**Kick-off: four-axis SCARA robot arm**

Our customers who assemble, pack and drive screws at benches want a table-mounted SCARA arm for our existing controller. We plan 1,500 a year.

**Work**
- Payload 6 kg, reach 600 mm, vertical stroke 200 mm.
- It must work from 170 mm to 600 mm from the column axis, over ±120° from straight ahead, and bring the tool end within 30 mm of the table.
- Speeds: 270°/s at each swinging joint, 900 mm/s vertically, 5 turns a second at the tool.
- Short pressing strokes of 350 N at any reach.
- Repeatability ±0.02 mm.

**Duty and safety**
- Two shifts a day for five years on the original wiring; indoors, 5 to 40 °C. No grease may drip on products.
- The tool must keep its height when power is cut, and an operator must be able to free it.
- It restarts without a homing run after three months in store.
- After a runaway at full speed and payload it must go back to work on its original main structure.
- ISO 10218-1 applies.

**It must fit**
- Tables with four M8 threads on a 150 mm square.
- Tools that clamp on a 20 mm h7 shaft.
- The controller: 220 V class, 800 W of motor power in all, 24 V and 5 V. Its live cable ends in a size 10B hood. Amplifiers and emergency stop stay there.
- At the outer arm the user needs 15 signal lines, two 6 mm and two 4 mm air lines, fed from the base.

**Mass and cost**
- At most 25 kg, so that one fitter can place it.
- Works cost €3,600 without controller.

We have our own machine shop, sheet-metal shop, assembly and test. Outside suppliers cover moulding, printing, forging, casting of every kind, extrusion, gears, coatings, electronics, harnesses and drive components.

---

**What the work area asks of the two links**

With links of 325 and 275 mm the stretched reach is 600 mm. To bring the quill in to 170 mm the elbow must fold 149°. I give it ±153°, which brings the quill to √(325² + 275² − 2·325·275·cos 27°) = 148 mm. The shoulder gets ±133°.

Equal links of 300 mm would reach as well. But the outer arm carries most of the drives, and 275 mm already holds them in a row, with 18 mm between the roll and elbow motors. A longer outer link only moves mass outward.

**Shoulder and elbow drives**

One arc minute of backlash at 600 mm is 0.17 mm, against a target of ±0.02 mm. That rules out ordinary planetary gearboxes. Both joints get 80:1 strain wave reducers with built-in crossed roller bearings, size 25 and size 20. The flexspline is held to the motor's side and the circular spline turns, so the ratio is 81.

- Shoulder, 400 W: 1.27 N m × 81 at about 74% efficiency gives 76 N m. Peak is held to 178 N m.
- Elbow, 200 W: 0.64 × 81 × 0.74 gives 38 N m, peak 96 N m.
- At 315°/s the motors turn at 4,250 rpm, below their 5,000.

Stretched out with 6 kg, the arm's inertia is an estimated 4.4 kg m². The peak torque accelerates it at 40 rad/s², so it reaches full speed in 0.14 s. Sixteen M4 screws on a 77 mm circle pass the 178 N m on, at 290 N each.

The elbow motor could sit in the base and drive through a belt. On the elbow axis its 1.1 kg adds only 1.1 × 0.325² = 0.12 kg m², and a long belt's stretch stays out of the elbow. It goes on the elbow.

Gravity does not turn these joints, so neither has a brake. That serves the cost.

**One shaft that lifts and turns**

A separate ball screw beside a splined quill needs 200 mm of stroke plus a 45 mm nut, and a yoke with its own guide. Instead, one 20 mm hollow shaft carries both screw and spline grooves, with a rotating nut for each.

- Lift: 100 W through 32 and 48 teeth and a 20 mm lead. 5,000 / 1.5 × 20 / 60 = 1,110 mm/s. Force before losses is 0.32 × 1.5 × 2π / 0.02 = 151 N; quill and payload weigh 67 N.
- Roll: 100 W through 105/28 × 72/18 = 15:1, giving 2,000°/s and 4.3 N m after losses. One belt stage from an 18-tooth pinion would need 270 teeth, a wheel 258 mm across in an arm 113 mm wide at the nose. So there are two stages and a countershaft.

Quill and payload put 67 × 0.02 / 2π / 1.5 = 0.14 N m on the lift motor, whose brake holds 0.32 N m. The roll motor needs a brake too, or the quill would screw itself down through the held ball nut. A button on the arm asks the controller to release both.

That button is dead when the mains fail, so a release box comes with the arm: a 24 V, 1.2 Ah battery with a button of its own and a size 10B hood. It is plugged in instead of the controller and feeds only the two brakes. The operator holds the tool before pressing, as it sinks once they open. The battery is charged twice a year.

The quill's length follows from the stack: 38.5 mm to the top of the lower buffer, 200 mm of stroke, 41.5 mm of overtravel, 233 mm between the two stop faces, and 16 mm for the upper buffer, collar and end. That makes 529 mm. At the bottom of its stroke the tool end stands 23 mm above the table.

**Three castings**

Base, inner arm and tray are A356 aluminium. In iron the inner arm, an estimated 3.3 kg, would come near 9 kg, and the 25 kg limit would be lost. Milled from solid, it starts as a billet of 484 × 133 × 48 mm, or 8.3 kg.

At 1,500 a year gravity die casting fits: the dies cost less than pressure dies, and a sand core can form the closed box of the inner arm. The process asks for draft, main walls of 6 to 10 mm and 2 mm of stock on machined faces. The bearing seats are then milled.

The shoulder's reducer and motor share a turned 6061 ring on the column, so their two bores are cut in one chucking.

**Taking the lines past two joints**

The bundle needs a 20 mm bore. On the reducer axes stand 14 mm motor shafts, so an inside route would mean hollow drives with offset motors. An outside conduit from the rear of the base to a fitting above the elbow costs far less, and leaves the inner arm free of wiring.

The upper fitting turns in plain bushes through ±135°; beyond that the conduit bends. Below it the wires and small tubes hang in a 250 mm braided coil, and the 6 mm tubes in a 360 mm loop of their own.

All four encoders are absolute and multi-turn. A 3.6 V cell behind a door in the rear panel keeps their count.

**Running into the ends**

At 315°/s (5.5 rad/s) the stretched arm carries ½ × 4.4 × 5.5² = 66 J. Both joints use a lug in a urethane boot with 8 mm pads, meeting M8 screw heads at 62.5 mm radius, 2° past the working range.

The shoulder takes the harder blow, so its lug belongs to a replaceable 42CrMo4 block, and its stop screws sit in the shoulder ring, not in the column. The elbow's lug is cast on the tray with a rib at its root. Collars with buffers end the lift about 20 mm beyond each end of the stroke.

**Skins and sheet**

The cover is moulded in 3 mm flame-retardant ABS, because it surrounds 220 V wiring. A moulded ring clamps its foot. Panels and brackets are laser-cut 2 mm galvanised sheet. One slotted plate design carries both small motors and the countershaft, and sets all three belts.

**Assembly and service**

1. The shoulder drive is built on its ring and lowered into the column.
2. The inner arm is bolted on through a well from above, and the tray from below.
3. The spline nut and its pulley go in. The three endless belts are hung round the countershaft on the bench and go in with it. The two small motors drop into the belt loops.
4. The quill, ball nut and housing come down through the loops as one group. The same group comes out to change a belt, and so does the countershaft.
5. Bracket, top panel and harness follow, then the cover, threaded down the conduit. The divided elbows then shut round the wires, the collars are clamped to the quill, and the catch cup is stuck on under the lower one with silicone, to be cut free when the quill comes out.
6. A 5 mm gauge pin sets the zeros of shoulder and elbow.

**Check against the brief**

The model lacks three things that this list asks for before production: a steel elbow stop in place of the cast lug, a wider catch cup and the release box. Outside the model, the controller's braking of shoulder and elbow must be settled by then too.

- Reach, stroke, near radius, height of tool: met, with 600, 200, 148 and 23 mm for the 600, 200, 170 and 30 asked.
- Shoulder range: met, ±133°. The controller must keep the quill out of a zone behind the base, where conduit and connector stand. No hard stop guards it, so whether our controller can do this must be settled before release. The part of it that the quill could reach lies outside the ±120° asked for.
- Speeds: met by calculation with 315°/s, 1,100 mm/s and 5.5 turns a second, each taken alone. The lift motor must also turn with the roll; 900 mm/s and 5 turns a second together ask 4,050 + 450 = 4,500 rpm of it, which it has.
- Payload 6 kg: the drives carry it; to be tested.
- 350 N press: to be tested. The lift drive's peak is just 350 N, with no margin. Its losses must be worked out before release; the belt ratio could still rise by a tenth. At full reach the press tilts the shoulder bearing with 350 × 0.6 = 210 N m; bearing and deflection need testing too. Continuous force is weaker: 151 N before losses, an estimated 130 N after.
- Repeatability: to be tested.
- Height on power loss: met by calculation, with 0.14 N m on a lift brake of 0.32 N m. Shoulder and elbow are free to coast. They could strike someone after an emergency stop, so the controller has to short their motors' phases whenever power is cut, through the amplifiers' own dynamic brakes or, where they have none, through relays that close at rest. The angle they still run on is to be tested.
- Manual release: met by calculation once the release box, not yet in the model, is designed. The arm's button works only while the controller supplies 24 V; when the mains fail, the release box takes over. Two brakes at 0.3 A draw 0.6 A, which its 1.2 Ah battery gives for about an hour.
- Three months in store: met by calculation with a fresh cell. About 2.4 Ah at 0.4 mA lasts some 8 months. But 8 hours off a day use 1.2 Ah a year, so a used cell must be changed before storage.
- Runaway: missed at the elbow, to be tested at the shoulder, not shown for the lift. The shoulder should lose its boot, block, screw and ring, and the arm must come off to change them. The elbow's lug is part of the tray, and its stop screws are threaded into the inner arm, so there two castings take the blow. The lug should see 7 to 9 kN, or 14 kN if the servo keeps pushing, against an estimated 15 kN at cracking: a thin margin. Before production the elbow therefore needs a replaceable steel block too, flatter than the shoulder's because the roll motor's pulley turns close above it. Still to be worked out are its seat in the tray's 6 mm floor, with only 3 mm between floor and pulley, and a firmer hold for the stop screws in the inner arm, both good for well over 14 kN. At the lift, 6.8 kg at 1.1 m/s bring 4 J to a 3 mm buffer, and the drive's turning parts an estimated 6 J more; the blow on the tray's 4 mm nose floor has to be worked out.
- Five years on one harness: to be tested, over the full shoulder and elbow ranges. Coil and loop twist an estimated 120° and 115°, against 125° and 120° allowed. That is close for estimates: the suppliers must confirm the limits, or both lengths must grow.
- Grease: to be tested. O-rings and motor oil seals close the reducers towards motors and arms, but would leave the gap round each turning circular spline open. A felt ring fills it, squeezed by 1 mm between the reducer's bearing ring and the inner arm. The quill leaves the tray through an open 23 mm hole, and its spline grooves would lead grease on under the lower collar. So a turned cup, 46 mm wide inside, stands round that collar, where it takes no stroke, and the silicone under it fills the grooves. It holds about 5 cm³ and leaves 22 mm of quill for the tool. The buffer's top stands 3 mm above the cup's rim, and at 5 turns a second a drop thrown off its edge falls only 2 mm before it reaches the wall, so it can fly over. The cup must therefore grow to at least 50 mm inside, where the drop has fallen 3 mm. Whether drops miss the cup while the quill spins or the arm swings belongs to the test.
- 5 to 40 °C: to be tested.
- Mass: met, nominally 20 kg of 25.
- Table, tool shaft, controller and user lines: met, with 9 mm holes on a 150 mm square, 20 mm h7, 400 + 200 + 100 + 100 = 800 W through a size 10B connector, and 15 cores with two 6 mm and two 4 mm tubes.
- ISO 10218-1: to be assessed together with the controller.
- €3,600: not costed; drives, castings and machining must be priced before release. Served by gravity dies, the outside conduit, two joints without brakes, stock belts and one plate used three times.

design.py (build123d, millimetres) builds the pieces and their assembly, and ends with product, the parts list, where each made piece names the folder of its shop programs. Its other words: bodies: what moves as one, the first standing still; joins: how the copies of a body hold; joints: a tree, each at 0 in the pose drawn; stops: copies that meet at the end of a range; couples: gears, screws, belts and cables; order: each copy with the way it comes from, and how far; show: about six seconds of the product at work; stands: false if it is held, hung or bolted down; mounted: what a wall, door or bench holds; carries: the load of its use; yearly: how many are made in a year; spec: the ratings, loads, sizes and flows of such a product; drives: what moves each axis; tools: tool points with their payload; unit: two parts of one bought reducer or screw; harnesses: wires and cables with their ends, holds and runs, cut to length; tolerances: datums, sizes and fits that matter, by piece. Part 1 of 4:

FILE: design.py
"""Four-axis SCARA robot: 600 mm reach, 200 mm stroke, 6 kg payload."""
from collections import namedtuple
from functools import cache
from math import acos, asin, atan2, copysign, cos, degrees, pi, radians, sin, sqrt, tan

from build123d import *


# ---------------------------------------------------------------- axes
INNER_LINK, OUTER_LINK = 325, 275
SHOULDER_RANGE, ELBOW_RANGE, ROLL_RANGE = 133, 153, 360
STROKE, LIFT_LEFT = 200, 140
ARM_Z, TRAY_Z, QUILL_Z = 260, 318, 83  # above the table
STOP_R, STOP_OVERRUN = 62.5, 2
STOP_HEAD_D = 13
STOP_LUG, STOP_BOOT, STOP_LUG_H, STOP_CORNER, STOP_ROOT_R = (10, 10), (13, 26), 8, 2, 1  # a lug in a urethane boot: steel at the shoulder, cast at the elbow
STOP_RIB_L, STOP_RIB_H, STOP_DRAFT = 26, 5, 3  # the cast lug stands in a rib that grows out of the elbow boss; the boot straddles it
STOP_BLOCK, STOP_BLOCK_R, STOP_BLOCK_PROUD = [(52, 25), (65, 25), (68, 6)], 4.5, 1.5  # half its plan, from the shoulder axis
STOP_POCKET_H, STOP_POCKET_R, STOP_POCKET_PLAY, STOP_BLOCK_SCREWS = 10, 4.2, 0.2, [(59, -18.5), (59, 18.5)]
# behind the base the controller keeps the quill's axis out of this zone (half its plan), which holds the conduit's foot, the connector and its hood
KEEP_OUT = [(0, 100), (220, 100), (320, 0)]
ZERO_PIN_D, SHOULDER_ZERO, ELBOW_ZERO = 5, 120, 140  # a gauge pin holds each joint at zero while its encoder is set

# ---------------------------------------------------------------- shop sizes
PITCH = {3: 0.5, 4: 0.7, 5: 0.8, 8: 1.25}
CLEARANCE = {3: 3.4, 4: 4.5, 5: 5.5, 8: 9}
CAP_HEAD = {3: (5.5, 2.5), 4: (7, 3), 5: (8.5, 4), 8: (13, 6)}  # ISO 4762: head, key
BUTTON_HEAD = {3: (5.7, 1.65, 2), 4: (7.6, 2.2, 2.5), 5: (9.5, 2.75, 3)}  # ISO 7380: head, height, key
SUNK_HEAD_D = 6.72  # ISO 10642 M3
WASHER = {4: (4.3, 9, 0.8), 5: (5.3, 10, 1), 8: (8.4, 16, 1.6)}  # ISO 7089
HEAVY_WASHER, PULLEY_WASHER, TOOTHED_WASHER = (4.3, 12, 1.6), (3.2, 12, 1), (4.3, 8, 0.5)  # DIN 7349 M4, wide M3, DIN 6798 A M4
SPRING_WASHER = (8.2, 14.8, 2)  # DIN 127 M8
LOCK_NUT = {3: (5.5, 2.4, 4), 4: (7, 3.2, 5)}  # ISO 10511: flats, hexagon, height
CLINCH_HOLE, CLINCH_SHANK, CLINCH_D, CLINCH_H = 4.2, 0.9, 6.3, 1.5  # self-clinching nut M3
EARTH_STUD, LUG_T = (4, 10), 0.8  # self-clinching stud M4, ring terminal
FIT, PRESS_FIT, RUNNING, LEAD_IN, EDGE_BREAK = 0.02, 0.02, 0.06, 0.5, 0.4
STOCK, CAST_DRAFT, CAST_FILLET = 2, 2, 3
SHEET, DRILL_POINT = 2, 140
ORING_CORD, ORING_GROOVE_W, ORING_GROOVE_H = 1.5, 2.1, 1.15

# ---------------------------------------------------------------- bought drive units
Frame = namedtuple("Frame", "side flange pilot pilot_h circle screw screws shaft shaft_l rotor")
FRAME_60 = Frame(60, 7, 50, 3, 70, 5, 4, 14, 30, 30)
FRAME_40 = Frame(40, 5, 30, 2.5, 46, 4, 2, 8, 25, 20)
Motor = namedtuple("Motor", "frame stator brake encoder side_plugs", defaults=[False])
SHOULDER_MOTOR = Motor(FRAME_60, 95, 0, 25)
ELBOW_MOTOR = Motor(FRAME_60, 70, 0, 25)
LIFT_MOTOR = Motor(FRAME_40, 60, 35, 25, True)
ROLL_MOTOR = Motor(FRAME_40, 60, 35, 25)
MOTOR_KEY, MOTOR_KEY_AT = (5, 14), 21  # DIN 6885: width, length
PULLEY_KEY, PULLEY_KEY_AT, PULLEY_KEY_FLOOR, PULLEY_KEYWAY = (3, 18), 14.5, 2.2, 5.4
SHAFT_THREAD = {FRAME_60: (5, 15), FRAME_40: (3, 9)}  # in the shaft's end: size, depth
Reducer = namedtuple("Reducer", "d ring_h length circle screw out_d out_circle race roller cup brim_seal out_seal deck")  # deck: the wall to its motor
SIZE_25 = Reducer(110, 24, 37, 102, 4, 85, 77, 91, 3, 63, 90, 66, 14)
SIZE_20 = Reducer(90, 20.5, 33.5, 84, 3, 70, 62, 74, 2.5, 51, 60, 53, 11)
REDUCER_RATIO, RING_SCREWS, OUTPUT_SCREWS, BRIM_T = 80, 12, 16, 3
MOTOR_SEAL, WAVE_WEB = 54, 3
QUILL_D, QUILL_BORE, QUILL_L, QUILL_LEAD, THREAD_FROM = 20, 14, 529, 20, 134
GROOVE_D, GROOVE_DEPTH, SPLINE_ANGLES = 3, 0.9, (105, 165, 285, 345)
FLAT_FROM, FLAT_L, FLAT_DEPTH, FLAT_ANGLE = 8, 10, 1, 266
NUT_D, NUT_RING_H, NUT_FLANGE_D, NUT_FLANGE_T, NUT_CIRCLE, NUT_SLEEVE_D, NUT_NOSE = 48, 21, 64, 6, 56, 40, 10
SCREW_NUT_L, SCREW_NUT_CIRCLE, SCREW_NUT_PILOT = 45, 31, 24
SPLINE_NUT_L, SPLINE_NUT_CIRCLE = 59, 30
BEARING_BORE, BEARING_RING, BEARING_D, BEARING_W, BEARING_PRESS = 10, 13.8, 22, 6, 0.015  # 6900, with C3 clearance, as both its rings are pressed

# ---------------------------------------------------------------- base
FOOT, FOOT_H, FOOT_R, FOOT_PITCH, RELIEF_W, RELIEF_H = 176, 14, 10, 150, 94, 4
PAD_END = FOOT / 2 - 1.5  # the pads are milled square at the rear
BODY_R, BODY_WEDGE, BODY_DRAFT, BASE_WALL = 74, 8.5, 1, 7
LEDGE_Z, LEDGE_SLOPE, LEDGE_FILLET = 200, 10, 1.5
DIMPLE_AT, DIMPLE_R, DIMPLE_H = (104, -28), 25, 1  # a shallow dish in the top of the rear box
COLUMN_D, COLUMN_TOP, COLUMN_RIM, COLUMN_BORE, COLUMN_BORE_H = 138, 237, 23, 116, 25
REAR_X, REAR_WALL = 122, 10
WINDOW_W, WINDOW_Z0, WINDOW_Z1, WINDOW_R = 92, 18, 160, 6
BASE_RIBS, RIB_D = [(-47, -47), (-47, 47), (70, -57), (70, 57)], 8  # half sunk in the wall, so that they freeze with it
EARTH_RIB, EARTH_RIB_D, EARTH_RIB_Z, EARTH_FACE, EARTH_FACE_D = (95, -48.3), 9, 16, (94.5, -45.3), 19  # the casting's earth terminal
DOWELS = [(-58, -80), (-58, 80)]
STRIP_L, STRIP_T, STRIP_Y0, STRIP_Y1, STRIP_WAIST, STRIP_PAD = 184, 3, -8, 14, 8, 26
RING_H, RING_POCKET, RING_CIRCLE, RING_COUNTERBORE = 12.5, 22.5, 126, 5.5
RING_DOWEL, RING_DOWEL_ANGLE, REDUCER_COUNTERBORE, CLAMP_RING_BORE, CLAMP_RING_H = (5, 12), 22.5, 3, 94, 5
RING_SEAT = RING_H - RING_POCKET
RING_UNDER = RING_SEAT - SIZE_25.deck
PANEL_W, PANEL_Z0, PANEL_Z1 = 104, 6, 172
PANEL_SCREWS = [(y, z) for y in (-40, 40) for z in (11.5, 166)]
CONNECTOR_AT, CONNECTOR_FLANGE, CONNECTOR_BODY, CONNECTOR_H = (-25, 65), (43, 93, 4), (41, 72), 19  # housing size 10B
CONNECTOR_CUTOUT, CONNECTOR_PITCH, INSERT_BACK = (35, 60), (32, 83), 12
MODULE_PITCH, FRAME_EARTHS = 14.7, [(-10, -26), (10, 26)]  # three modules in a frame with two leading earth contacts
SHROUD_WALL, SHROUD_FLOOR, POWER_PIN, SIGNAL_PIN, EARTH_PIN = 1.2, 6, (1.6, 8.5), (1, 7), (2.5, 11)  # pins: across, long
LEVER_PIVOT, LEVER_REACH, LEVER_T, LEVER_EYE, LEVER_EYE_D, PIVOT_HEAD_D, CONNECTOR_SEAL_H = (9, 14), 28.5, 1.5, (7.5, 1.5), 3.5, 7, 2
BASE_GLAND_AT, BASE_DSUB_AT, EARTH_AT = (0, 132), (-35, 138), (0, 11.5)
BASE_AIR = {6: [(14, 30), (34, 30)], 4: [(33, 128), (33, 146)]}
DOOR_AT, DOOR, DOOR_OPENING, DOOR_PITCH = (26, 75), (40, 62), (21, 54), 31
CELL_D, CELL_L, CLIP_FOOT = 14.5, 50, 9
BOARD, BOARD_T, BOARD_PITCH, BOARD_X, STANDOFF_D, STANDOFF_H = (70, 56), 1.6, (62, 48), 20, 4.2, 10

# ---------------------------------------------------------------- inner arm; z from its underside
ARM_H, ARM_CHAMFER, ARM_BULGE, ARM_WALL, END_ROUNDING = 45, 3.5, 2, 6, 1.4
ARM_RIB, CORE_OVERHANG, CORE_TAIL, CORE_CORNER = (150, 5), 67, 50, 40  # the tail is solid over the stop block
CORE_HOLE_X, CORE_HOLE_D, CORE_PLUG_H, CORE_PLUG_T = -70, 25, 5, 1  # left by the core's third print
ArmEnd = namedtuple("ArmEnd", "seam turn half length corner tab_x tab_y")
REAR_END, FRONT_END = ArmEnd(29, 0, 66.5, 50, 33, 18, 41), ArmEnd(-359, 180, 62.5, 54, 36, 34, 20)
END_CROWN, END_DRAFT, END_WALL, END_GAP, SEAM = 13, 1.5, 2.5, 0.6, 0.6
END_LAND = 1  # the caps' rims end blunt, and the arm's ends follow them
TAB_W, TAB_T, TAB_BACK, TAB_SLOT, TAB_DRAFT = 14, 3, 20, 16, 0.6
ARM_BOSS_D, ARM_BOSS_H, ARM_DECK, GREASE_H, GATE_PAD_X = 102, 3, 10, 4, 74.5
Well = namedtuple("Well", "d floor cap circle grease")
SHOULDER_WELL = Well(92, 88, 116, 106, 56)
ELBOW_WELL = Well(76, 72, 100, 90, 44)
WELL_CAP_T, WELL_CAP_GAP, WELL_RIM, PRY_NOTCH_X, PRY_NOTCH_W = 3, 0.4, 9, -60, 4
HEAD_RELIEF_D, HEAD_RELIEF_H = 94, 1  # under the elbow reducer's screw heads
ELBOW_SEAL_D = 78  # the felt ring turns inside those heads
SHOULDER_POCKET = COLUMN_TOP + RING_SEAT + SIZE_25.length - ARM_Z

# ---------------------------------------------------------------- outer arm; x from the elbow, z from the tray's underside
NOSE_X = -OUTER_LINK
TAIL_R, NOSE_R, TRAY_H, TRAY_DRAFT, TRAY_WALL, TRAY_FLOOR = 62, 56.5, 38.5, 2.5, 7, 6
NOSE_BOSS_D, NOSE_BOSS_H, NOSE_BOSS_DRAFT, NOSE_ROOM_D, NOSE_FLOOR, NOSE_HOLE = 55, 36, 3, 42, 4, 23
ELBOW_BOSS_D, ELBOW_BOSS_H, STOP_BOSS_H = 106, 9.5, 3.5
ELBOW_SEAT = SIZE_20.ring_h - ELBOW_BOSS_H
ELBOW_DECK, ELBOW_DECK_D = ELBOW_SEAT + SIZE_20.deck, 106
ELBOW_POCKET = ARM_Z + ARM_H - (TRAY_Z + ELBOW_SEAT - SIZE_20.length)
SPLINE_SEAT, SPLINE_BORE_H, HOUSING_PILOT = 12, 15.5, 3
HOUSING_FOOT_D, HOUSING_FOOT_T, HOUSING_CIRCLE, HOUSING_D, HOUSING_BORE = 96, 6, 88, 80, 73
HOUSING_SEAT, HOUSING_LID, BELT_WINDOW, FOOT_GAP = 62, 12, (14.5, HOUSING_FOOT_T, 47), 67
STOP_TUBE_D, STOP_TUBE_BORE, STOP_TUBE_FLANGE_T, TUBE_SPACER = 40, 30, 7, (4.3, 7, 18)
LUG_TOP, LUG_W, POST_H, POST_AF, POST_PITCH = 31, 10, 35, 7, (32, 78)
PLATE, PLATE_T, PLATE_SLIDE = (46, 89), 4, 3
UPPER_PLATE = LUG_TOP + POST_H
Belt = namedtuple("Belt", "pitch length width driver driven z")
LIFT_BELT = Belt(3, 444, 10, 32, 48, 46)
FIRST_BELT = Belt(2, 356, 10, 28, 105, 11)
SECOND_BELT = Belt(3, 339, 15, 18, 72, 25)
CORD_HEIGHT, BELT_PLAY = {2: 0.254, 3: 0.381}, 1
Groove = namedtuple("Groove", "depth root flank offset edge")  # three radii, and the offset of the flank's centre
GROOVE = {2: Groove(0.76, 0.565, 1.01, 0.4, 0.15), 3: Groove(1.15, 0.86, 1.535, 0.61, 0.25)}  # the 2GT and 3GT belt teeth, with 0.01 of room all round
FLANGE_T, FLANGE_RISE, HUB_H, LIFT_HUB_D, ROLL_HUB_D, FLANGE_BORE = 1, 2.5, 7, 20, 18, 14
SET_SCREW = (3, 4)  # one on the key, one on the shaft
PULLEY_BORE, PULLEY_RECESS, SPLINE_PULLEY_WEB = 21.5, 5, 6
COUNTER_KEY, COUNTER_SEAT, HOLDER_D, HOLDER_FLANGE_D, HOLDER_SHOULDER, GUIDE_H = (3, 10), 12, 28, 55, 19, 2
PINION_PRESS, JOURNAL_PRESS, COUNTER_RECESS_H = 0.025, 0.004, 2  # the journal is drawn at the middle of 10 k5
BAND_W, BAND_H, BAND_GAP, BAND_SCREW_IN, COVER_LIP = 7.5, 4, 0.3, 3.4, (5, 2)
BAND_SLOT, BAND_BOSS_D, BAND_RELIEF, LIP_NOTCH_D, LIP_GAP = 0.6, 6.6, 0.9, 7.6, 0.6
COVER_H, COVER_DRAFT, COVER_WALL, COVER_BEVEL = 188.5, 2.8, 3, (4, 5.5)
ROOF_LINE = [(-335, 119), (-151, 147), (-118, COVER_H)]  # nose, knee, crest
CREASE_LINE = [(-335, 103), (-145, 139), (-115, COVER_H - 4)]
KNEE_R, CREST_R, BEVEL_BLEND, TURRET_BLEND = 25, 8, 3, 2
COVER_FILLET, LIP_FILLET, RIM_FILLET, HEAD_SEAT_D = COVER_WALL / 2, 1, 0.7, 6.4  # inside corners, the roots of lip and turret rim, flats for the turret's screws
TURRET_D, TURRET_TOP, TURRET_HOLE, TURRET_CIRCLE, TURRET_RING_H, TURRET_RING_BORE = 62, 153, 43, 49, 7.5, 43
TURRET_DRAFT, TURRET_MOUTH_D, TURRET_MOUTH_H = 3, 48, 2
HATCH_FRONT, HATCH_BACK, HATCH_W, HATCH_SCALLOP_D, HATCH_EAR_D = -108, 22, 55, 11, 11
TOP_PANEL_R, TOP_PANEL_FRONT, TOP_PANEL_NOSE, HEAD_SCREWS = 37, -112, 69, [(-23, -14.5), (-23, 14.5)]
TOP_SCREWS = [(x, side * y) for x, y in ((-93, 30), (-55, 31), (18, 25.5)) for side in (-1, 1)]
BUTTON_AT, BUTTON_THREAD, TOP_DSUB_AT = (-76, -1), 16, (-98, 0)
TOP_AIR = {6: [(-79, -20), (-45, -1)], 4: [(-83.5, 16.5), (-68.5, 17.5)]}
AIR_THREAD, AIR_OUT, AIR_IN = {4: 9, 6: 11}, 10, 16
DSUB_PITCH, DSUB_HOLE, DSUB_CUTOUT, DSUB_REAR, DSUB_BACK = 33.3, 3.2, (11.6, 28.8), (10.7, 27.5), 8  # IEC 60807-3 shell size A, 15 pins
DSUB_FLANGE_T, JACK_POST, JACK_THREAD = 1, (4.75, 4.8, 8), (2.85, 0.635, 4)  # flats, height, stud; 4-40 UNC for the plug's screws: size, pitch, depth
GLAND_THREAD, GLAND_PITCH, GLAND_BORE, GLAND_IN, GLAND_FLANGE, GLAND_NUT = 28.3, 1.588, 24, 13, (36, 1.5), 32  # Pg 21
GLAND_NECK_D, GLAND_BEAD, GLAND_NECK_H, GLAND_FLATS = 26, (27.5, 1.5), 4.5, 26.8
SWIVEL_BORE, SWIVEL_BUSH_D, SWIVEL_FLANGE, SWIVEL_END_PLAY = 32, 34, (38, 1), 0.3  # the upper fitting turns in two flanged bushes
SWIVEL_RANGE, SWIVEL_FINGER_R = 135, 28  # its stop keeps the conduit beside the user's plug and tubes
GLAND_D, GLAND_WALL, GLAND_FOOT_D, GLAND_COLLAR_D, GLAND_BEND, GLAND_REACH, CONDUIT_D = 28, 2, 30, 32, 20, 41, 25
BRACKET_X, BRACKET_W, BRACKET_TOE, BRACKET_BEND, BRACKET_SCREWS = 32, 40, 51, 2, [(45, -9), (45, 9)]
BRACKET_H = TRAY_H + COVER_H - COVER_WALL - SHEET - ELBOW_DECK
PILLARS, PILLAR_AF = [(-37, -27), (-37, 27)], 10
ANCHOR_W, ANCHOR_X, ANCHOR_L, ANCHOR_TIE = 38, 21, 48, 40  # the cable anchor in the base
TIE_Z, TIE_SLOT, TIE_PITCH, ARM_EARTH_AT = 112, (7, 3), 12, (0, 85)  # the earth stud stands behind the web, away from the moving coil
COLLAR_D, COLLAR_H, COLLAR_SLIT, COLLAR_SCREW, COLLAR_SCREW_R, COLLAR_SEAT, COLLAR_COUNTERBORE = 39, 12, 1.5, 5, 14, 7, 9
BUFFER_BORE, BUFFER_T = 19.5, 3
CUP_D, CUP_WALL = 49, 1.5  # clears the head of the collar's screw
LOWER_COLLAR_Z, UPPER_COLLAR_Z = 23.5, 516  # from the quill's tip
TURRET_SPIGOT = TURRET_D - 2 * COVER_WALL - 0.5
TURRET_RING_PROFILE = [(TURRET_SPIGOT - 1, -COVER_WALL), (TURRET_SPIGOT, LEAD_IN - COVER_WALL), (TURRET_SPIGOT, 0), (TURRET_D, 0), (TURRET_D, 3), (TURRET_D - 7, TURRET_RING_H)]
BRACKET_HEAD = [(-26, BRACKET_W / 2), (-28, BRACKET_W / 2 - 2)]
BRACKET_FOOT = [(BRACKET_TOE - 4, BRACKET_W / 2), (BRACKET_TOE, 11)]
COUNTER_RECESS_D, SPLINE_RECESS_D, SCREW_RECESS_D, COUNTER_KEYWAY = 56, 56, 38.5, 6.4
COUNTER_KEY_FLOOR, MOTOR_KEY_FLOOR = 3.2, 4  # DIN 6885
SPACER_BORE, SPACER_D = BEARING_BORE + 0.1, 13
SCREW_PULLEY_SPIGOT = 1.5
GROOVE_R = (QUILL_D + GROOVE_D) / 2 - GROOVE_DEPTH
POWER_CONTACTS = [(4.4 * (k - 2.5), module + row) for module in (MODULE_PITCH, 0) for row in (3, -3) for k in range(6)]
SIGNAL_CONTACTS = [(2.6 * (k - 4.5), row - MODULE_PITCH) for row in (1.5, -1.5) for k in range(10)]
CONTACTS = POWER_CONTACTS + SIGNAL_CONTACTS + [(0, -MODULE_PITCH - 5)]  # the last is the signal module's screen


# ---------------------------------------------------------------- places that follow from the sizes
def polar(r, angle, x=0):
    return (x + r * cos(radians(angle)), r * sin(radians(angle)))


def circle_of(d, count, start=0, x=0):
    return [polar(d / 2, start + 360 * k / count, x) for k in range(count)]


def corners(pitch, at=(0, 0)):
    return [(at[0] + u * pitch[0] / 2, at[1] + v * pitch[1] / 2) for u in (-1, 1) for v in (-1, 1)]


def pair(dx, dy, at=(0, 0)):
    return [(at[0] + side * dx / 2, at[1] + side * dy / 2) for side in (-1, 1)]


def both_sides(half):
    return half + [(x, -y) for x, y in half[::-1] if y]


def above(z):
    return Plane.XY.offset(z)


def below(z):
    return Plane((0, 0, z), x_dir=(1, 0, 0), z_dir=(0, 0, -1))


def from_below(point):
    return [(point[0], -point[1])]


def tip_d(teeth, pitch):
    return round(teeth * pitch / pi - 2 * CORD_HEIGHT[pitch], 2)


def centres(belt):
    """Centre distance that a stock belt gives."""
    span = belt.length - belt.pitch * (belt.driver + belt.driven) / 2
    step = belt.pitch * (belt.driven - belt.driver) / pi
    return round((span + sqrt(span**2 - 2 * step**2)) / 4, 1)


def stop_places(reach, facing, x=0):
    """Two stop screws that the buffer meets just past the joint's range."""
    angle = 180 - reach - STOP_OVERRUN - degrees(asin((STOP_HEAD_D + STOP_BOOT[1]) / 2 / STOP_R))
    return [polar(STOP_R, facing + side * angle, x) for side in (-1, 1)]


def motor_screws(frame):
    return circle_of(frame.circle, frame.screws, 45)


def wave_seat(reducer):
    return FRAME_60.shaft_l - reducer.deck


def ring_screws(reducer):
    return circle_of(reducer.circle, RING_SCREWS)


def output_screws(reducer, x=0):
    return circle_of(reducer.out_circle, OUTPUT_SCREWS, 0, x)


def end_place(end):
    return Location((end.seam, 0, 0), (0, 0, end.turn))


def tab_holes(end):
    return pair(0, 2 * end.tab_y, (end.tab_x, 0))


def tab_screws(end):
    return [(end.seam + cos(radians(end.turn)) * x, y) for x, y in tab_holes(end)]


COUNTER_X = NOSE_X + centres(SECOND_BELT)
ROLL_X = COUNTER_X + centres(FIRST_BELT)
LIFT_X = NOSE_X + centres(LIFT_BELT)
COUNTER_TEETH_Z = SECOND_BELT.z - BELT_PLAY
COUNTER_TEETH_H = SECOND_BELT.width + 2 * BELT_PLAY
HOLDER_Z = COUNTER_TEETH_Z + COUNTER_TEETH_H + GUIDE_H
HOLDER_H = UPPER_PLATE + PLATE_T + FRAME_40.flange - HOLDER_Z
HOLDER_SEAT = HOLDER_H - FRAME_40.flange
HOLDER_PROFILE = [(HOLDER_D, 0), (HOLDER_D, HOLDER_SEAT - PLATE_T - 1), (FRAME_40.pilot - FIT, HOLDER_SEAT - PLATE_T), (FRAME_40.pilot - FIT, HOLDER_SEAT),
                  (HOLDER_FLANGE_D, HOLDER_SEAT), (HOLDER_FLANGE_D, HOLDER_H)]
COUNTER_TOP = COUNTER_TEETH_H + GUIDE_H + HOLDER_H - LEAD_IN
COUNTER_PULLEY_H = COUNTER_SEAT + COUNTER_RECESS_H
COUNTER_KEYSEAT_END = LEAD_IN - COUNTER_SEAT + COUNTER_KEY[1] + 0.2  # where the cutter stops
SPLINE_FACE = SPLINE_SEAT + NUT_FLANGE_T + NUT_NOSE
SCREW_FACE = SPLINE_SEAT + HOUSING_SEAT - NUT_FLANGE_T - NUT_NOSE
SCREW_PULLEY_H = SCREW_FACE - LIFT_BELT.z + BELT_PLAY
HOUSING_H = HOUSING_SEAT + HOUSING_LID
STOP_TUBE_Z, STOP_TUBE_TOP = SPLINE_SEAT + HOUSING_H + TUBE_SPACER[2], TRAY_H + TURRET_TOP + TURRET_RING_H - TURRET_MOUTH_H
STOP_TUBE_H = STOP_TUBE_TOP - STOP_TUBE_Z
TUBE_SCREWS, HOUSING_SCREWS = circle_of(NUT_CIRCLE, 3, 30), circle_of(HOUSING_CIRCLE, 6)[1:]  # the five fit one way only
STOP_BLOCK_T = STOP_POCKET_H + STOP_BLOCK_PROUD
SHOULDER_GAP = ARM_Z - ARM_BOSS_H - COLUMN_TOP - RING_SEAT - SIZE_25.ring_h  # from each bearing ring to the inner arm
ELBOW_GAP = TRAY_Z - ELBOW_BOSS_H - ARM_Z - ARM_H + HEAD_RELIEF_H
RING_DOWEL_AT = polar(RING_CIRCLE / 2, RING_DOWEL_ANGLE)
CONDUIT_Z = GLAND_NECK_H + GLAND_BEND
SWIVEL_SLEEVE = (GLAND_THREAD + 0.2, SWIVEL_BORE - RUNNING, 2 * (SHEET + SWIVEL_FLANGE[1]) + SWIVEL_END_PLAY)
BAND_SCREWS = [(x, side * (TAIL_R - BAND_SCREW_IN + (NOSE_R - TAIL_R) * x / NOSE_X)) for x in (NOSE_X - 3, -72) for side in (-1, 1)]
BAND_SCREWS += [polar(TAIL_R - BAND_SCREW_IN, side * 33) for side in (-1, 1)]
SPLINE_TRACKS = [polar(GROOVE_R + 0.3, angle) for angle in SPLINE_ANGLES]
CENTRE = [(0, 0)]

# kind: drill (through), tap (blind), tap through, ream (blind), ream through, counterbore
Holes = namedtuple("Holes", "kind d depth face at")
BASE_HOLES = {
    "foot holes": Holes("drill", CLEARANCE[8], FOOT_H, below(0), corners((FOOT_PITCH, FOOT_PITCH))),
    "dowel holes": Holes("ream through", 6, FOOT_H, below(0), DOWELS),
    "bottom plate threads": Holes("tap", 3, 7, below(RELIEF_H), BASE_RIBS),
    "earth thread": Holes("tap", 4, 9, below(EARTH_RIB_Z), from_below(EARTH_RIB)),
    "ring dowel hole": Holes("ream", RING_DOWEL[0] - PRESS_FIT, 7, above(COLUMN_TOP), [RING_DOWEL_AT]),
    "ring threads": Holes("tap", 5, 11, above(COLUMN_TOP), circle_of(RING_CIRCLE, 8)),
    "panel threads": Holes("tap through", 4, REAR_WALL, Plane.YZ.offset(REAR_X), PANEL_SCREWS + [EARTH_AT]),
}
RING_HOLES = {
    "ring screw holes": Holes("drill", CLEARANCE[5], RING_H, above(RING_H), circle_of(RING_CIRCLE, 8)),
    "counterbores": Holes("counterbore", 9, RING_COUNTERBORE, above(RING_H), circle_of(RING_CIRCLE, 8)),
    "stop threads": Holes("tap through", 8, RING_H, above(RING_H), stop_places(SHOULDER_RANGE, 180)),
    "reducer screw holes": Holes("drill", CLEARANCE[4], SIZE_25.deck, above(RING_SEAT), ring_screws(SIZE_25)),
    "reducer counterbores": Holes("counterbore", 8, REDUCER_COUNTERBORE, below(RING_UNDER), ring_screws(SIZE_25)),
    "dowel hole": Holes("ream", RING_DOWEL[0] + 0.2, 6, below(0), from_below(RING_DOWEL_AT)),
    "motor threads": Holes("tap", 5, 10.2, below(RING_UNDER), motor_screws(FRAME_60)),  # blind: the grease lies above them
}
CLAMP_RING_HOLES = {"reducer threads": Holes("tap through", 4, CLAMP_RING_H, above(CLAMP_RING_H), ring_screws(SIZE_25))}
ARM_HOLES = {
    "shoulder screw holes": Holes("drill", CLEARANCE[4], ARM_DECK + STOCK, below(SHOULDER_POCKET), output_screws(SIZE_25)),
    "elbow cap threads": Holes("tap through", 3, WELL_RIM - WELL_CAP_T, below(WELL_CAP_T), pair(ELBOW_WELL.circle, 0, (-INNER_LINK, 0))),
    "end cap threads": Holes("tap", 3, 6, below(TAB_T), tab_screws(REAR_END) + tab_screws(FRONT_END)),
    "stop block threads": Holes("tap", 5, 11.5, below(STOP_POCKET_H), STOP_BLOCK_SCREWS),
    "shoulder zero hole": Holes("ream", ZERO_PIN_D, 8, below(0), from_below(polar(STOP_R, SHOULDER_ZERO))),
    "elbow zero hole": Holes("ream through", ZERO_PIN_D, ARM_H, above(ARM_H), [polar(STOP_R, ELBOW_ZERO, -INNER_LINK)]),
    "elbow screw holes": Holes("drill", CLEARANCE[3], ARM_DECK + STOCK, above(ARM_H - ELBOW_POCKET), output_screws(SIZE_20, -INNER_LINK)),
    "shoulder cap's front thread": Holes("tap through", 3, WELL_RIM - WELL_CAP_T, above(ARM_H - WELL_CAP_T), pair(SHOULDER_WELL.circle, 0)[:1]),
    "shoulder cap's rear thread": Holes("tap", 3, WELL_RIM - WELL_CAP_T, above(ARM_H - WELL_CAP_T), pair(SHOULDER_WELL.circle, 0)[1:]),
    "stop threads": Holes("tap", 8, 14, above(ARM_H), stop_places(ELBOW_RANGE, 0, -INNER_LINK)),
}
STOP_BLOCK_HOLES = {
    "screw holes": Holes("drill", CLEARANCE[5], STOP_BLOCK_T, above(0), STOP_BLOCK_SCREWS),
    "counterbores": Holes("counterbore", 9, RING_COUNTERBORE, above(0), STOP_BLOCK_SCREWS),
}
TRAY_HOLES = {
    "reducer threads": Holes("tap through", 3, SIZE_20.deck + STOCK, below(ELBOW_SEAT), ring_screws(SIZE_20)),
    "zero hole": Holes("ream", ZERO_PIN_D, 8, below(0), from_below(polar(STOP_R, ELBOW_ZERO))),
    "quill hole": Holes("drill", NOSE_HOLE, NOSE_FLOOR + STOCK, below(-NOSE_BOSS_H), [(NOSE_X, 0)]),
    "accessory threads": Holes("tap", 4, 8, below(0), corners(POST_PITCH, (COUNTER_X, 0))),
    "spline nut threads": Holes("tap", 4, 7.5, above(SPLINE_SEAT), circle_of(NUT_CIRCLE, 6, 0, NOSE_X)),
    "housing threads": Holes("tap", 4, 7.5, above(SPLINE_SEAT), [(NOSE_X + x, y) for x, y in HOUSING_SCREWS]),
    "post threads": Holes("tap", 4, 9, above(LUG_TOP), [p for x in (COUNTER_X, LIFT_X, ROLL_X) for p in corners(POST_PITCH, (x, 0))]),
    "motor threads": Holes("tap through", 5, SIZE_20.deck + STOCK, above(ELBOW_DECK), motor_screws(FRAME_60)),
    "bracket threads": Holes("tap", 4, 7.5, above(ELBOW_DECK), BRACKET_SCREWS),
    "pillar threads": Holes("tap", 5, 7.5, above(ELBOW_DECK), PILLARS),
    "band threads": Holes("tap", 3, 7, above(TRAY_H), BAND_SCREWS),
}
HOUSING_HOLES = {
    "foot holes": Holes("drill", CLEARANCE[4], HOUSING_FOOT_T, below(0), HOUSING_SCREWS),
    "nut threads": Holes("tap through", 4, HOUSING_LID, above(HOUSING_H), circle_of(NUT_CIRCLE, 6)),
    "stop tube threads": Holes("tap through", 4, HOUSING_LID, above(HOUSING_H), TUBE_SCREWS),
}
STOP_TUBE_HOLES = {"flange holes": Holes("drill", CLEARANCE[4], STOP_TUBE_FLANGE_T, below(0), [p for screw in TUBE_SCREWS for p in from_below(screw)])}
TURRET_RING_HOLES = {"cover threads": Holes("tap", 3, 6, below(-COVER_WALL), circle_of(TURRET_CIRCLE, 3))}
PLATE_HOLES = {"motor threads": Holes("tap through", 4, PLATE_T, above(PLATE_T), circle_of(FRAME_40.circle, 4, 45))}
HOLDER_HOLES = {"flange holes": Holes("drill", CLEARANCE[4], FRAME_40.flange, above(HOLDER_H), motor_screws(FRAME_40))}
SPLINE_PULLEY_HOLES = {"screw holes": Holes("drill", CLEARANCE[4], SPLINE_PULLEY_WEB, above(SPLINE_FACE - COUNTER_TEETH_Z + SPLINE_PULLEY_WEB), circle_of(SPLINE_NUT_CIRCLE, 4, 45))}
SCREW_PULLEY_HOLES = {"screw holes": Holes("drill", CLEARANCE[4], SCREW_PULLEY_H - PULLEY_RECESS, above(SCREW_PULLEY_H), circle_of(SCREW_NUT_CIRCLE, 4, 45))}
COUNTERSHAFT_HOLES = {
    "upper thread": Holes("tap", 4, 10, above(COUNTER_TOP), CENTRE),
    "lower thread": Holes("tap", 4, 10, below(LEAD_IN - COUNTER_SEAT), CENTRE),
}


# ---------------------------------------------------------------- sketches and features used by many pieces
def outline(points, plane=Plane.XY):
    """A polygon that faces along its plane's normal."""
    area = sum(a[0] * b[1] - b[0] * a[1] for a, b in zip(points, [*points[1:], points[0]]))
    with BuildSketch(plane) as sketch:
        Polygon(*(points if area > 0 else points[::-1]), align=None)
    return sketch.sketch


def turned(profile, mode=Mode.ADD, x=0):
    """Revolves (diameter, z) corners about an upright axis."""
    revolve(outline([(x + d / 2, z) for d, z in profile], Plane.XZ), Axis((x, 0, 0), (0, 0, 1)), mode=mode)


def boss(d, z0, z1, at=CENTRE, mode=Mode.ADD):
    with Locations(*[(x, y, (z0 + z1) / 2) for x, y in at]):
        Cylinder(d / 2, abs(z1 - z0), mode=mode)


def bore(d, z0, z1, at=CENTRE):
    boss(d, z0, z1, at, Mode.SUBTRACT)


def drafted(d, z0, z1, x=0, draft=CAST_DRAFT, mode=Mode.ADD):
    """A round boss or core, d across at z0, that narrows toward z1."""
    turned([(0, z0), (d, z0), (d - 2 * abs(z1 - z0) * tan(radians(draft)), z1), (0, z1)], mode, x)


def seat(d, mouth, floor, x=0, lead=LEAD_IN):
    """A bored seat with a lead-in chamfer."""
    turned([(0, mouth), (d + 2 * lead, mouth), (d, mouth + copysign(lead, floor - mouth)), (d, floor), (0, floor)], Mode.SUBTRACT, x)


def seal_groove(seal, z0, z1):
    inner, outer = seal + ORING_CORD - ORING_GROOVE_W, seal + ORING_CORD + ORING_GROOVE_W
    turned([(inner, z0), (outer, z0), (outer, z1), (inner, z1)], Mode.SUBTRACT)


def block(size, z0, z1, r=0, at=CENTRE, mode=Mode.ADD, taper=0):
    with BuildSketch(above(z0)) as sketch:
        with Locations(*at):
            RectangleRounded(*size, r) if r else Rectangle(*size)
    extrude(sketch.sketch, z1 - z0, taper=taper, mode=mode)


def hexagon(flats, z0, z1, mode=Mode.ADD):
    extrude(outline(circle_of(flats / cos(pi / 6), 6, 30), above(z0)), z1 - z0, mode=mode)


def pilot_drill(holes):
    """Diameter and full depth of the drill that goes ahead of a tap or reamer."""
    if holes.kind.startswith("tap"):
        return holes.d - PITCH[holes.d], holes.depth + 2 * PITCH[holes.d]
    return round(holes.d - 0.2, 1), holes.depth + 1


def hole_tool(holes):
    with BuildPart() as tool:
        boss(holes.d, 0, -holes.depth)
        if holes.kind in ("tap", "ream"):
            d, depth = pilot_drill(holes)
            turned([(0, 0), (d, 0), (d, -depth), (0, -depth - d / 2 / tan(radians(DRILL_POINT / 2)))])
    return tool.part


def drill(table):
    for holes in table.values():
        tool = hole_tool(holes)
        with Locations(*[holes.face.location * Pos(*p) for p in holes.at]):
            add(tool, mode=Mode.SUBTRACT)


def hull(r0, r1, x1, z=0):
    """Two circles, at the origin and at x1, joined by their tangents."""
    lean = degrees(acos((r0 - r1) / x1))
    with BuildSketch(above(z)) as sketch:
        with BuildLine():
            ThreePointArc(polar(r0, -lean), (-copysign(r0, x1), 0), polar(r0, lean))
            Line(polar(r0, lean), polar(r1, lean, x1))
            ThreePointArc(polar(r1, lean, x1), (x1 + copysign(r1, x1), 0), polar(r1, -lean, x1))
            Line(polar(r1, -lean, x1), polar(r0, -lean))
        make_face()
    return sketch.sketch


def groove_points(pitch):
    """(depth, across) of the ends and middles of a groove's five arcs: edge, flank, root, flank, edge."""
    g = GROOVE[pitch]
    high, low = asin(g.edge / (g.flank + g.edge)), atan2(g.depth - g.root, g.offset)
    mouth, turn = (g.flank + g.edge) * cos(high) - g.offset, (pi / 2 + high) / 2
    half = [(0, mouth), (g.edge * (1 - sin(turn)), mouth - g.edge * cos(turn))]
    half += [(g.flank * sin(a), g.flank * cos(a) - g.offset) for a in (high, (high + low) / 2, low)]
    return [(depth, -across) for depth, across in half] + [(g.depth, 0)] + half[::-1]


def pulley_points(teeth, pitch):
    """Ends and middles of the arcs round a pulley: each groove, then its land."""
    r = tip_d(teeth, pitch) / 2
    tooth = [(r - depth, degrees(asin(across / (r - depth)))) for depth, across in groove_points(pitch)] + [(r, 180 / teeth)]
    return [polar(radius, angle + 360 * (k + 0.5) / teeth) for k in range(teeth) for radius, angle in tooth]


def toothed(teeth, pitch, height):
    points = pulley_points(teeth, pitch)
    arcs = [Edge.make_three_point_arc(*arc) for arc in zip(points[::2], points[1::2], points[2::2] + points[:1])]
    extrude(Face(Wire(arcs)), height, dir=(0, 0, 1))


def stop_lug(draft, length=STOP_LUG[0], height=STOP_LUG_H):
    """Stands on z = 0, with a fillet round its root."""
    with BuildPart() as lug:
        block((2 * length, STOP_BOOT[1]), -STOP_ROOT_R, 0)
        block((length, STOP_LUG[1]), 0, height, STOP_CORNER, taper=draft)
        fillet(lug.faces().filter_by(Plane.XY).sort_by(Axis.Z)[1].inner_wires()[0].edges(), STOP_ROOT_R)
        split(bisect_by=Plane.XY)
    return lug.part


def ribbed_stop_lug():
    with BuildPart() as lug:
        add(stop_lug(STOP_DRAFT, STOP_RIB_L, STOP_RIB_H))
        block(STOP_LUG, 0, STOP_LUG_H, STOP_CORNER, taper=STOP_DRAFT)
    return lug.part


def make_ring(inside, outside, height):
    with BuildPart() as ring:
        boss(outside, 0, height)
        bore(inside, 0, height)
    return ring.part


# ---------------------------------------------------------------- base
def base_plan(inset, z, rear=REAR_X + 20):
    """The round front and the wedge of the rear box."""
    r, wedge = BODY_R - inset, radians(BODY_WEDGE)
    half = (r - rear * sin(wedge)) / cos(wedge)
    with BuildSketch(above(z)) as sketch:
        with BuildLine():
            ThreePointArc(polar(r, 90 - BODY_WEDGE), (-r, 0), polar(r, BODY_WEDGE - 90))
            Polyline(polar(r, BODY_WEDGE - 90), (rear, -half), (rear, half), polar(r, 90 - BODY_WEDGE))
        make_face()
    return sketch.sketch


def ledge(drop=0):
    return Plane((0, 0, LEDGE_Z - drop), z_dir=(sin(radians(LEDGE_SLOPE)), 0, cos(radians(LEDGE_SLOPE))))


@cache
def base_outside():
    with BuildPart() as foot:
        block((FOOT, FOOT), -STOCK, FOOT_H, FOOT_R, taper=CAST_DRAFT)
        fillet(foot.faces().sort_by(Axis.Z)[-1].edges(), LEDGE_FILLET)
    with BuildPart() as body:
        extrude(base_plan(0, -STOCK), COLUMN_TOP, taper=BODY_DRAFT)
        split(bisect_by=ledge(), keep=Keep.BOTTOM)
        fillet(body.faces().sort_by(Axis.Z)[-1].edges(), LEDGE_FILLET)
        with Locations(Pos(0, 0, LEDGE_Z) * Rot(0, LEDGE_SLOPE, 0) * Pos(*DIMPLE_AT, DIMPLE_R - DIMPLE_H)):
            Sphere(DIMPLE_R, rotation=(90, 0, 0), mode=Mode.SUBTRACT)
        split(bisect_by=Plane.YZ.offset(REAR_X + STOCK), keep=Keep.BOTTOM)
        add(foot.part)
        foot_edges = body.faces().filter_by(Plane.XY).sort_by(Axis.Z)[-1].edges()
        fillet([e for e in foot_edges if abs(e.center().X) < BODY_R + 1 and abs(e.center().Y) < BODY_R + 1 and e.length > FOOT / 4], CAST_FILLET)
        drafted(COLUMN_D - 1, COLUMN_TOP + STOCK, LEDGE_Z - 30, draft=-BODY_DRAFT)
    return body.part


@cache
def base_room():
    rim = COLUMN_TOP - COLUMN_RIM
    with BuildPart() as room:
        extrude(base_plan(BASE_WALL, -STOCK), COLUMN_TOP, taper=BODY_DRAFT)
        split(bisect_by=ledge(BASE_WALL), keep=Keep.BOTTOM)
        split(bisect_by=Plane((REAR_X - REAR_WALL, 0, LEDGE_Z), z_dir=(1, 0, tan(radians(BODY_DRAFT)))), keep=Keep.BOTTOM)
        fillet(room.faces().sort_by(Axis.Z)[-1].edges(), CAST_FILLET)
        drafted(COLUMN_D - 2 * BASE_WALL - 3, rim, LEDGE_Z - 30, draft=-BODY_DRAFT)
        with BuildSketch(above(-STOCK)):
            with Locations(*BASE_RIBS):
                Circle(RIB_D / 2)
        extrude(amount=rim + STOCK, taper=-BODY_DRAFT, mode=Mode.SUBTRACT)
        with BuildSketch(above(EARTH_RIB_Z - STOCK)):
            with Locations(EARTH_RIB):
                SlotCenterPoint(polar(EARTH_RIB_D / 2, BODY_WEDGE - 90), (0, 0), EARTH_RIB_D)
        extrude(amount=rim, taper=-BODY_DRAFT, mode=Mode.SUBTRACT)
        drafted(COLUMN_BORE - 2 * STOCK, rim, COLUMN_TOP + STOCK, draft=BODY_DRAFT)
    return room.part


def base_window():
    with BuildPart() as window:
        with BuildSketch(Plane.YZ.offset(REAR_X + STOCK)):
            with Locations((0, (WINDOW_Z0 + WINDOW_Z1) / 2)):
                RectangleRounded(WINDOW_W, WINDOW_Z1 - WINDOW_Z0, WINDOW_R)
        extrude(amount=-REAR_WALL - 2 * STOCK, taper=CAST_DRAFT)
    return window.part


def base_relief():
    """What is milled away between the foot's pads; the bottom plate lies in it."""
    with BuildSketch() as sketch:
        add(base_plan(0, 0))
        Rectangle(2 * FOOT, RELIEF_W)
        with Locations((PAD_END + FOOT / 2, 0)):
            Rectangle(FOOT, FOOT)
    return sketch.sketch


def make_base():
    with BuildPart() as base:
        add(base_outside())
        add([base_room(), base_window()], mode=Mode.SUBTRACT)
        block((2 * REAR_X, 2 * FOOT), 0, COLUMN_TOP, mode=Mode.INTERSECT)
        extrude(base_relief(), RELIEF_H, mode=Mode.SUBTRACT)
        levels, rear = base.faces().filter_by(Plane.XY).group_by(Axis.Z), base.faces().sort_by(Axis.X)[-1]
        chamfer(levels[0].edges() + levels[-1][0].outer_wire().edges() + rear.edges(), EDGE_BREAK)
        bore(EARTH_FACE_D, 0, EARTH_RIB_Z, [EARTH_FACE])
        seat(COLUMN_BORE, COLUMN_TOP, COLUMN_TOP - COLUMN_BORE_H)
        drill(BASE_HOLES)
    return base.part

def make_foot_strip():
    with BuildPart() as strip:
        with BuildSketch() as sketch:
            with Locations((0, STRIP_Y0)):
                Rectangle(STRIP_L, STRIP_Y1 - STRIP_Y0, align=(Align.CENTER, Align.MIN))
                Rectangle(STRIP_L - 2 * STRIP_PAD, STRIP_Y1 - STRIP_Y0 - STRIP_WAIST, align=(Align.CENTER, Align.MIN), mode=Mode.SUBTRACT)
            fillet(sketch.vertices(), 2)
        extrude(amount=STRIP_T)
        bore(CLEARANCE[8], 0, STRIP_T, pair(FOOT_PITCH, 0))
    return strip.part


def make_bottom_plate():
    with BuildPart() as plate:
        extrude(base_plan(1.5, 0, REAR_X - 1), SHEET)
        fillet(plate.edges().filter_by(Axis.Z).group_by(Axis.X)[-1], 3)
        bore(CLEARANCE[3] + 0.2, 0, SHEET, BASE_RIBS)
        bore(STANDOFF_D, 0, SHEET, corners(BOARD_PITCH, (BOARD_X, 0)))
    return plate.part


def make_battery_board():
    with BuildPart() as board:
        block(BOARD, 0, BOARD_T)
        bore(3.2, 0, BOARD_T, corners(BOARD_PITCH))
    return board.part


def panel_openings(dsub, air):
    with BuildSketch() as cutout:
        with Locations(dsub):
            RectangleRounded(*DSUB_CUTOUT, 1)
            SlotCenterToCenter(DSUB_PITCH, DSUB_HOLE, rotation=90)
    extrude(cutout.sketch, SHEET, mode=Mode.SUBTRACT)
    for tube, places in air.items():
        bore(AIR_THREAD[tube] + 0.3, 0, SHEET, places)


def make_rear_panel():
    with BuildPart() as panel:
        block((PANEL_W, PANEL_Z1 - PANEL_Z0), 0, SHEET, 4, [(0, (PANEL_Z0 + PANEL_Z1) / 2)])
        bore(GLAND_THREAD + 0.3, 0, SHEET, [BASE_GLAND_AT])
        panel_openings(BASE_DSUB_AT, BASE_AIR)
        block(CONNECTOR_CUTOUT, 0, SHEET, 2, [CONNECTOR_AT], Mode.SUBTRACT)
        block(DOOR_OPENING, 0, SHEET, 2, [DOOR_AT], Mode.SUBTRACT)
        bore(CLEARANCE[4], 0, SHEET, PANEL_SCREWS + [EARTH_AT] + corners(CONNECTOR_PITCH, CONNECTOR_AT))
        bore(CLINCH_HOLE, 0, SHEET, pair(DOOR_PITCH, 0, DOOR_AT))
    return panel.part


def make_cable_anchor():
    """An angle under the conduit's locknut; the harness is tied to its tongue."""
    back, toe = ANCHOR_X + SHEET, -ANCHOR_W / 2
    with BuildPart() as anchor:
        with BuildSketch(Plane.XZ) as side:
            Polygon((toe, 0), (back, 0), (back, ANCHOR_L), (ANCHOR_X, ANCHOR_L), (ANCHOR_X, SHEET), (toe, SHEET), align=None)
            for x, z, outside in ((back, 0, 1), (ANCHOR_X, SHEET, 0)):
                fillet(side.vertices().sort_by_distance((x, z, 0))[0], BRACKET_BEND + outside * SHEET)
        extrude(amount=ANCHOR_W / 2, both=True)
        bore(GLAND_THREAD + 0.3, 0, SHEET)
        with BuildSketch(Plane.YZ.offset(ANCHOR_X)):
            with Locations(*pair(TIE_PITCH, 0, (0, ANCHOR_TIE))):
                RectangleRounded(*TIE_SLOT[::-1], 1)
        extrude(amount=SHEET, mode=Mode.SUBTRACT)
    return anchor.part


def make_battery_door():
    with BuildPart() as door:
        block(DOOR, 0, SHEET, 3)
        bore(CLEARANCE[3], 0, SHEET, pair(DOOR_PITCH, 0) + CENTRE)
    return door.part


def zero_notch(width):
    """The gauge pin is laid into it from the side and pushed up into the arm."""
    with BuildSketch() as sketch:
        SlotCenterPoint(polar(COLUMN_D / 2, SHOULDER_ZERO), polar(STOP_R - LEAD_IN, SHOULDER_ZERO), width)
    return sketch.sketch


def make_shoulder_ring():
    with BuildPart() as ring:
        boss(COLUMN_D, 0, RING_H)
        boss(COLUMN_BORE - RUNNING, RING_UNDER, 0)
        rims = ring.edges().filter_by(GeomType.CIRCLE)
        chamfer(rims.group_by(SortBy.RADIUS)[-1] + rims.group_by(Axis.Z)[0], LEAD_IN)
        seat(SIZE_25.d, RING_H, RING_SEAT)
        seat(FRAME_60.pilot, RING_UNDER, RING_SEAT)
        seal_groove(MOTOR_SEAL, RING_UNDER, RING_UNDER + ORING_GROOVE_H)
        extrude(zero_notch(ZERO_PIN_D), RING_H, mode=Mode.SUBTRACT)
        drill(RING_HOLES)
    return ring.part


def make_clamp_ring():
    """The bright step over the shoulder ring: the nut of the twelve screws that pass through the reducer."""
    with BuildPart() as ring:
        boss(SIZE_25.d, 0, CLAMP_RING_H)
        chamfer(ring.edges().sort_by(Axis.Z)[-1], LEAD_IN)
        bore(CLAMP_RING_BORE, 0, CLAMP_RING_H)
        drill(CLAMP_RING_HOLES)
    return ring.part


# ---------------------------------------------------------------- inner arm
def bulged(plan, land=0):
    """The arm's flank, a shallow arc between two chamfers, round plan(inset, z); inside a cap each chamfer ends in a land."""
    rim, knee = ARM_BULGE + ARM_CHAMFER, ARM_CHAMFER + land
    heel = rim - land * tan(radians(CAST_DRAFT))
    sections = [plan(*level) for level in ((heel, land), (ARM_BULGE, knee), (0, ARM_H / 2), (ARM_BULGE, ARM_H - knee), (heel, ARM_H - land))]
    with BuildPart() as body:
        for first, last in ((0, 2), (1, 4), (3, 5)):
            loft(sections[first:last])
        if land:
            loft([plan(rim, 0), sections[0]])
            loft([sections[-1], plan(rim, ARM_H)])
    return body.part


@cache
def arm_end(end, wall=0):
    """A rounded end, from its seam along +x."""
    def plan(inset, z):
        tip, half = end.length - END_ROUNDING * inset - wall, end.half - inset - wall
        x = tip - END_CROWN
        y = half - x * tan(radians(END_DRAFT))
        with BuildSketch(above(z)) as sketch:
            with BuildLine():
                ThreePointArc((x, -y), (tip, 0), (x, y))
                Polyline((x, y), (0, half), (0, -half), (x, -y))
            make_face()
            fillet(sketch.vertices().group_by(Axis.X)[-1], end.corner - inset - wall)
        return sketch.sketch
    return bulged(plan, END_LAND if wall else 0)


def arm_middle_plan(inset, z):
    return outline([(end.seam, side * (end.half - inset)) for end, side in ((REAR_END, -1), (REAR_END, 1), (FRONT_END, 1), (FRONT_END, -1))], above(z))


@cache
def arm_outside():
    with BuildPart() as body:
        add(bulged(arm_middle_plan))
        add([end_place(end) * arm_end(end, END_WALL + END_GAP) for end in (REAR_END, FRONT_END)])
        drafted(ARM_BOSS_D, 0, -ARM_BOSS_H - STOCK)
        drafted(SIZE_25.out_d - 2 * STOCK, -ARM_BOSS_H - STOCK, SHOULDER_POCKET - STOCK, mode=Mode.SUBTRACT)
        drafted(SIZE_20.out_d - 2 * STOCK, ARM_H, ARM_H - ELBOW_POCKET + STOCK, -INNER_LINK, mode=Mode.SUBTRACT)
    return body.part


@cache
def arm_room():
    """The cored hollow, with a well to each reducer's screws, from above at the shoulder and from below at the elbow."""
    shoulder_deck, elbow_deck = SHOULDER_POCKET + ARM_DECK + STOCK, ARM_H - ELBOW_POCKET - ARM_DECK - STOCK
    side_wall, overhang = ARM_WALL + ARM_BULGE, CORE_OVERHANG
    with BuildPart() as room:
        ends = ((CORE_TAIL, REAR_END.half - side_wall), (-INNER_LINK - overhang, FRONT_END.half - side_wall))
        extrude(outline([*ends, *[(x, -y) for x, y in ends[::-1]]], above(ARM_WALL)), ARM_H - 2 * ARM_WALL)
        fillet(room.edges().filter_by(Axis.Z), CORE_CORNER)
        block(ARM_RIB, 0, ARM_H, 2, [(-INNER_LINK / 2, 0)], Mode.SUBTRACT)
        fillet(room.edges().filter_by(Plane.XY), CAST_FILLET + 1)
        block((2 * overhang, 3 * overhang), 0, shoulder_deck, at=[(overhang - ARM_BOSS_D / 2 - 1, 0)], mode=Mode.SUBTRACT)
        block((2 * STOP_R + 16, 3 * overhang), ARM_H, elbow_deck, at=[(-INNER_LINK, 0)], mode=Mode.SUBTRACT)
        block((SHOULDER_WELL.cap + 2 * ARM_WALL, 3 * overhang), ARM_H, ARM_H - WELL_RIM, mode=Mode.SUBTRACT)
        block((2 * overhang + STOCK, 3 * overhang), 0, WELL_RIM, at=[(-INNER_LINK, 0)], mode=Mode.SUBTRACT)
        boss(SHOULDER_WELL.d, shoulder_deck, ARM_H)
        boss(ELBOW_WELL.d, 0, elbow_deck, [(-INNER_LINK, 0)])
        boss(CORE_HOLE_D - 2 * STOCK, 0, ARM_WALL, [(CORE_HOLE_X, 0)])
    return room.part


def stop_pocket(inset=0):
    """Open to the rear; its two ends take the stop block's thrust."""
    front, half = STOP_BLOCK[0]
    with BuildSketch() as sketch:
        with Locations((front + half, 0)):
            RectangleRounded(*2 * [2 * (half - inset) + STOP_POCKET_PLAY], STOP_POCKET_R - inset)
    return sketch.sketch


def tab_recesses(inset=0):
    """Open to the arm's ends; the caps' tabs slide into them."""
    with BuildSketch() as sketch:
        for x, y in tab_screws(REAR_END) + tab_screws(FRONT_END):
            SlotCenterPoint((x + copysign(TAB_BACK, x), y), (x, y), TAB_SLOT - 2 * inset)
    return sketch.sketch


def make_inner_arm():
    elbow, elbow_seat = [(-INNER_LINK, 0)], ARM_H - ELBOW_POCKET
    with BuildPart() as arm:
        add(arm_outside())
        add(arm_room(), mode=Mode.SUBTRACT)
        bore(ARM_BOSS_D, -ARM_BOSS_H, -ARM_BOSS_H - STOCK)
        chamfer(arm.faces().sort_by(Axis.Z)[0].outer_wire().edges(), EDGE_BREAK)
        split(bisect_by=Plane.YZ.offset(GATE_PAD_X), keep=Keep.BOTTOM)
        seat(SIZE_25.out_d, -ARM_BOSS_H, SHOULDER_POCKET)
        bore(SHOULDER_WELL.grease, SHOULDER_POCKET, SHOULDER_POCKET + GREASE_H)
        bore(SHOULDER_WELL.floor, SHOULDER_POCKET + ARM_DECK, ARM_H)
        seat(SHOULDER_WELL.cap, ARM_H, ARM_H - WELL_CAP_T, lead=EDGE_BREAK)
        with BuildSketch(above(ARM_H)):
            SlotCenterPoint((-SHOULDER_WELL.circle / 2, 0), (PRY_NOTCH_X, 0), PRY_NOTCH_W)
        extrude(amount=-WELL_CAP_T, mode=Mode.SUBTRACT)
        extrude(stop_pocket(), STOP_POCKET_H, mode=Mode.SUBTRACT)
        seat(CORE_HOLE_D, 0, ARM_WALL, CORE_HOLE_X)
        seat(HEAD_RELIEF_D, ARM_H, ARM_H - HEAD_RELIEF_H, -INNER_LINK, EDGE_BREAK)
        seat(SIZE_20.out_d, ARM_H - HEAD_RELIEF_H, elbow_seat, -INNER_LINK)
        bore(ELBOW_WELL.grease, elbow_seat - GREASE_H, elbow_seat, elbow)
        bore(ELBOW_WELL.floor, 0, elbow_seat - ARM_DECK, elbow)
        seat(ELBOW_WELL.cap, 0, WELL_CAP_T, -INNER_LINK, EDGE_BREAK)
        extrude(tab_recesses(), TAB_T, mode=Mode.SUBTRACT)
        extrude(tab_recesses(-EDGE_BREAK), EDGE_BREAK, taper=45, mode=Mode.SUBTRACT)
        drill(ARM_HOLES)
    return arm.part


def stop_block_plan():
    with BuildSketch() as sketch:
        add(outline(both_sides(STOP_BLOCK)))
        fillet(sketch.vertices(), STOP_BLOCK_R)
    return sketch.sketch


def make_stop_block():
    """The shoulder's stop, lug upward: let into the arm's tail, and changed with its boot after a crash."""
    with BuildPart() as stop:
        extrude(stop_block_plan(), -STOP_BLOCK_T)
        with Locations((STOP_R, 0)):
            add(stop_lug(0))
        extrude(stop_block_plan(), STOP_BLOCK_T, both=True, mode=Mode.INTERSECT)
        drill(STOP_BLOCK_HOLES)
    return stop.part


@cache
def end_cap_room(end):
    """The hollow of an end cap, less its two screw tabs."""
    with BuildPart() as tab:
        extrude(hull(TAB_W / 2 - 0.5, TAB_W / 2, TAB_BACK), TAB_T + 1)
        split(bisect_by=Plane((TAB_BACK / 2, 0, TAB_T), z_dir=(-tan(radians(TAB_DRAFT)), 0, 1)), keep=Keep.BOTTOM)
    with BuildPart() as room:
        add(arm_end(end, END_WALL))
        with Locations(*tab_holes(end)):
            add(tab.part, mode=Mode.SUBTRACT)
    return room.part
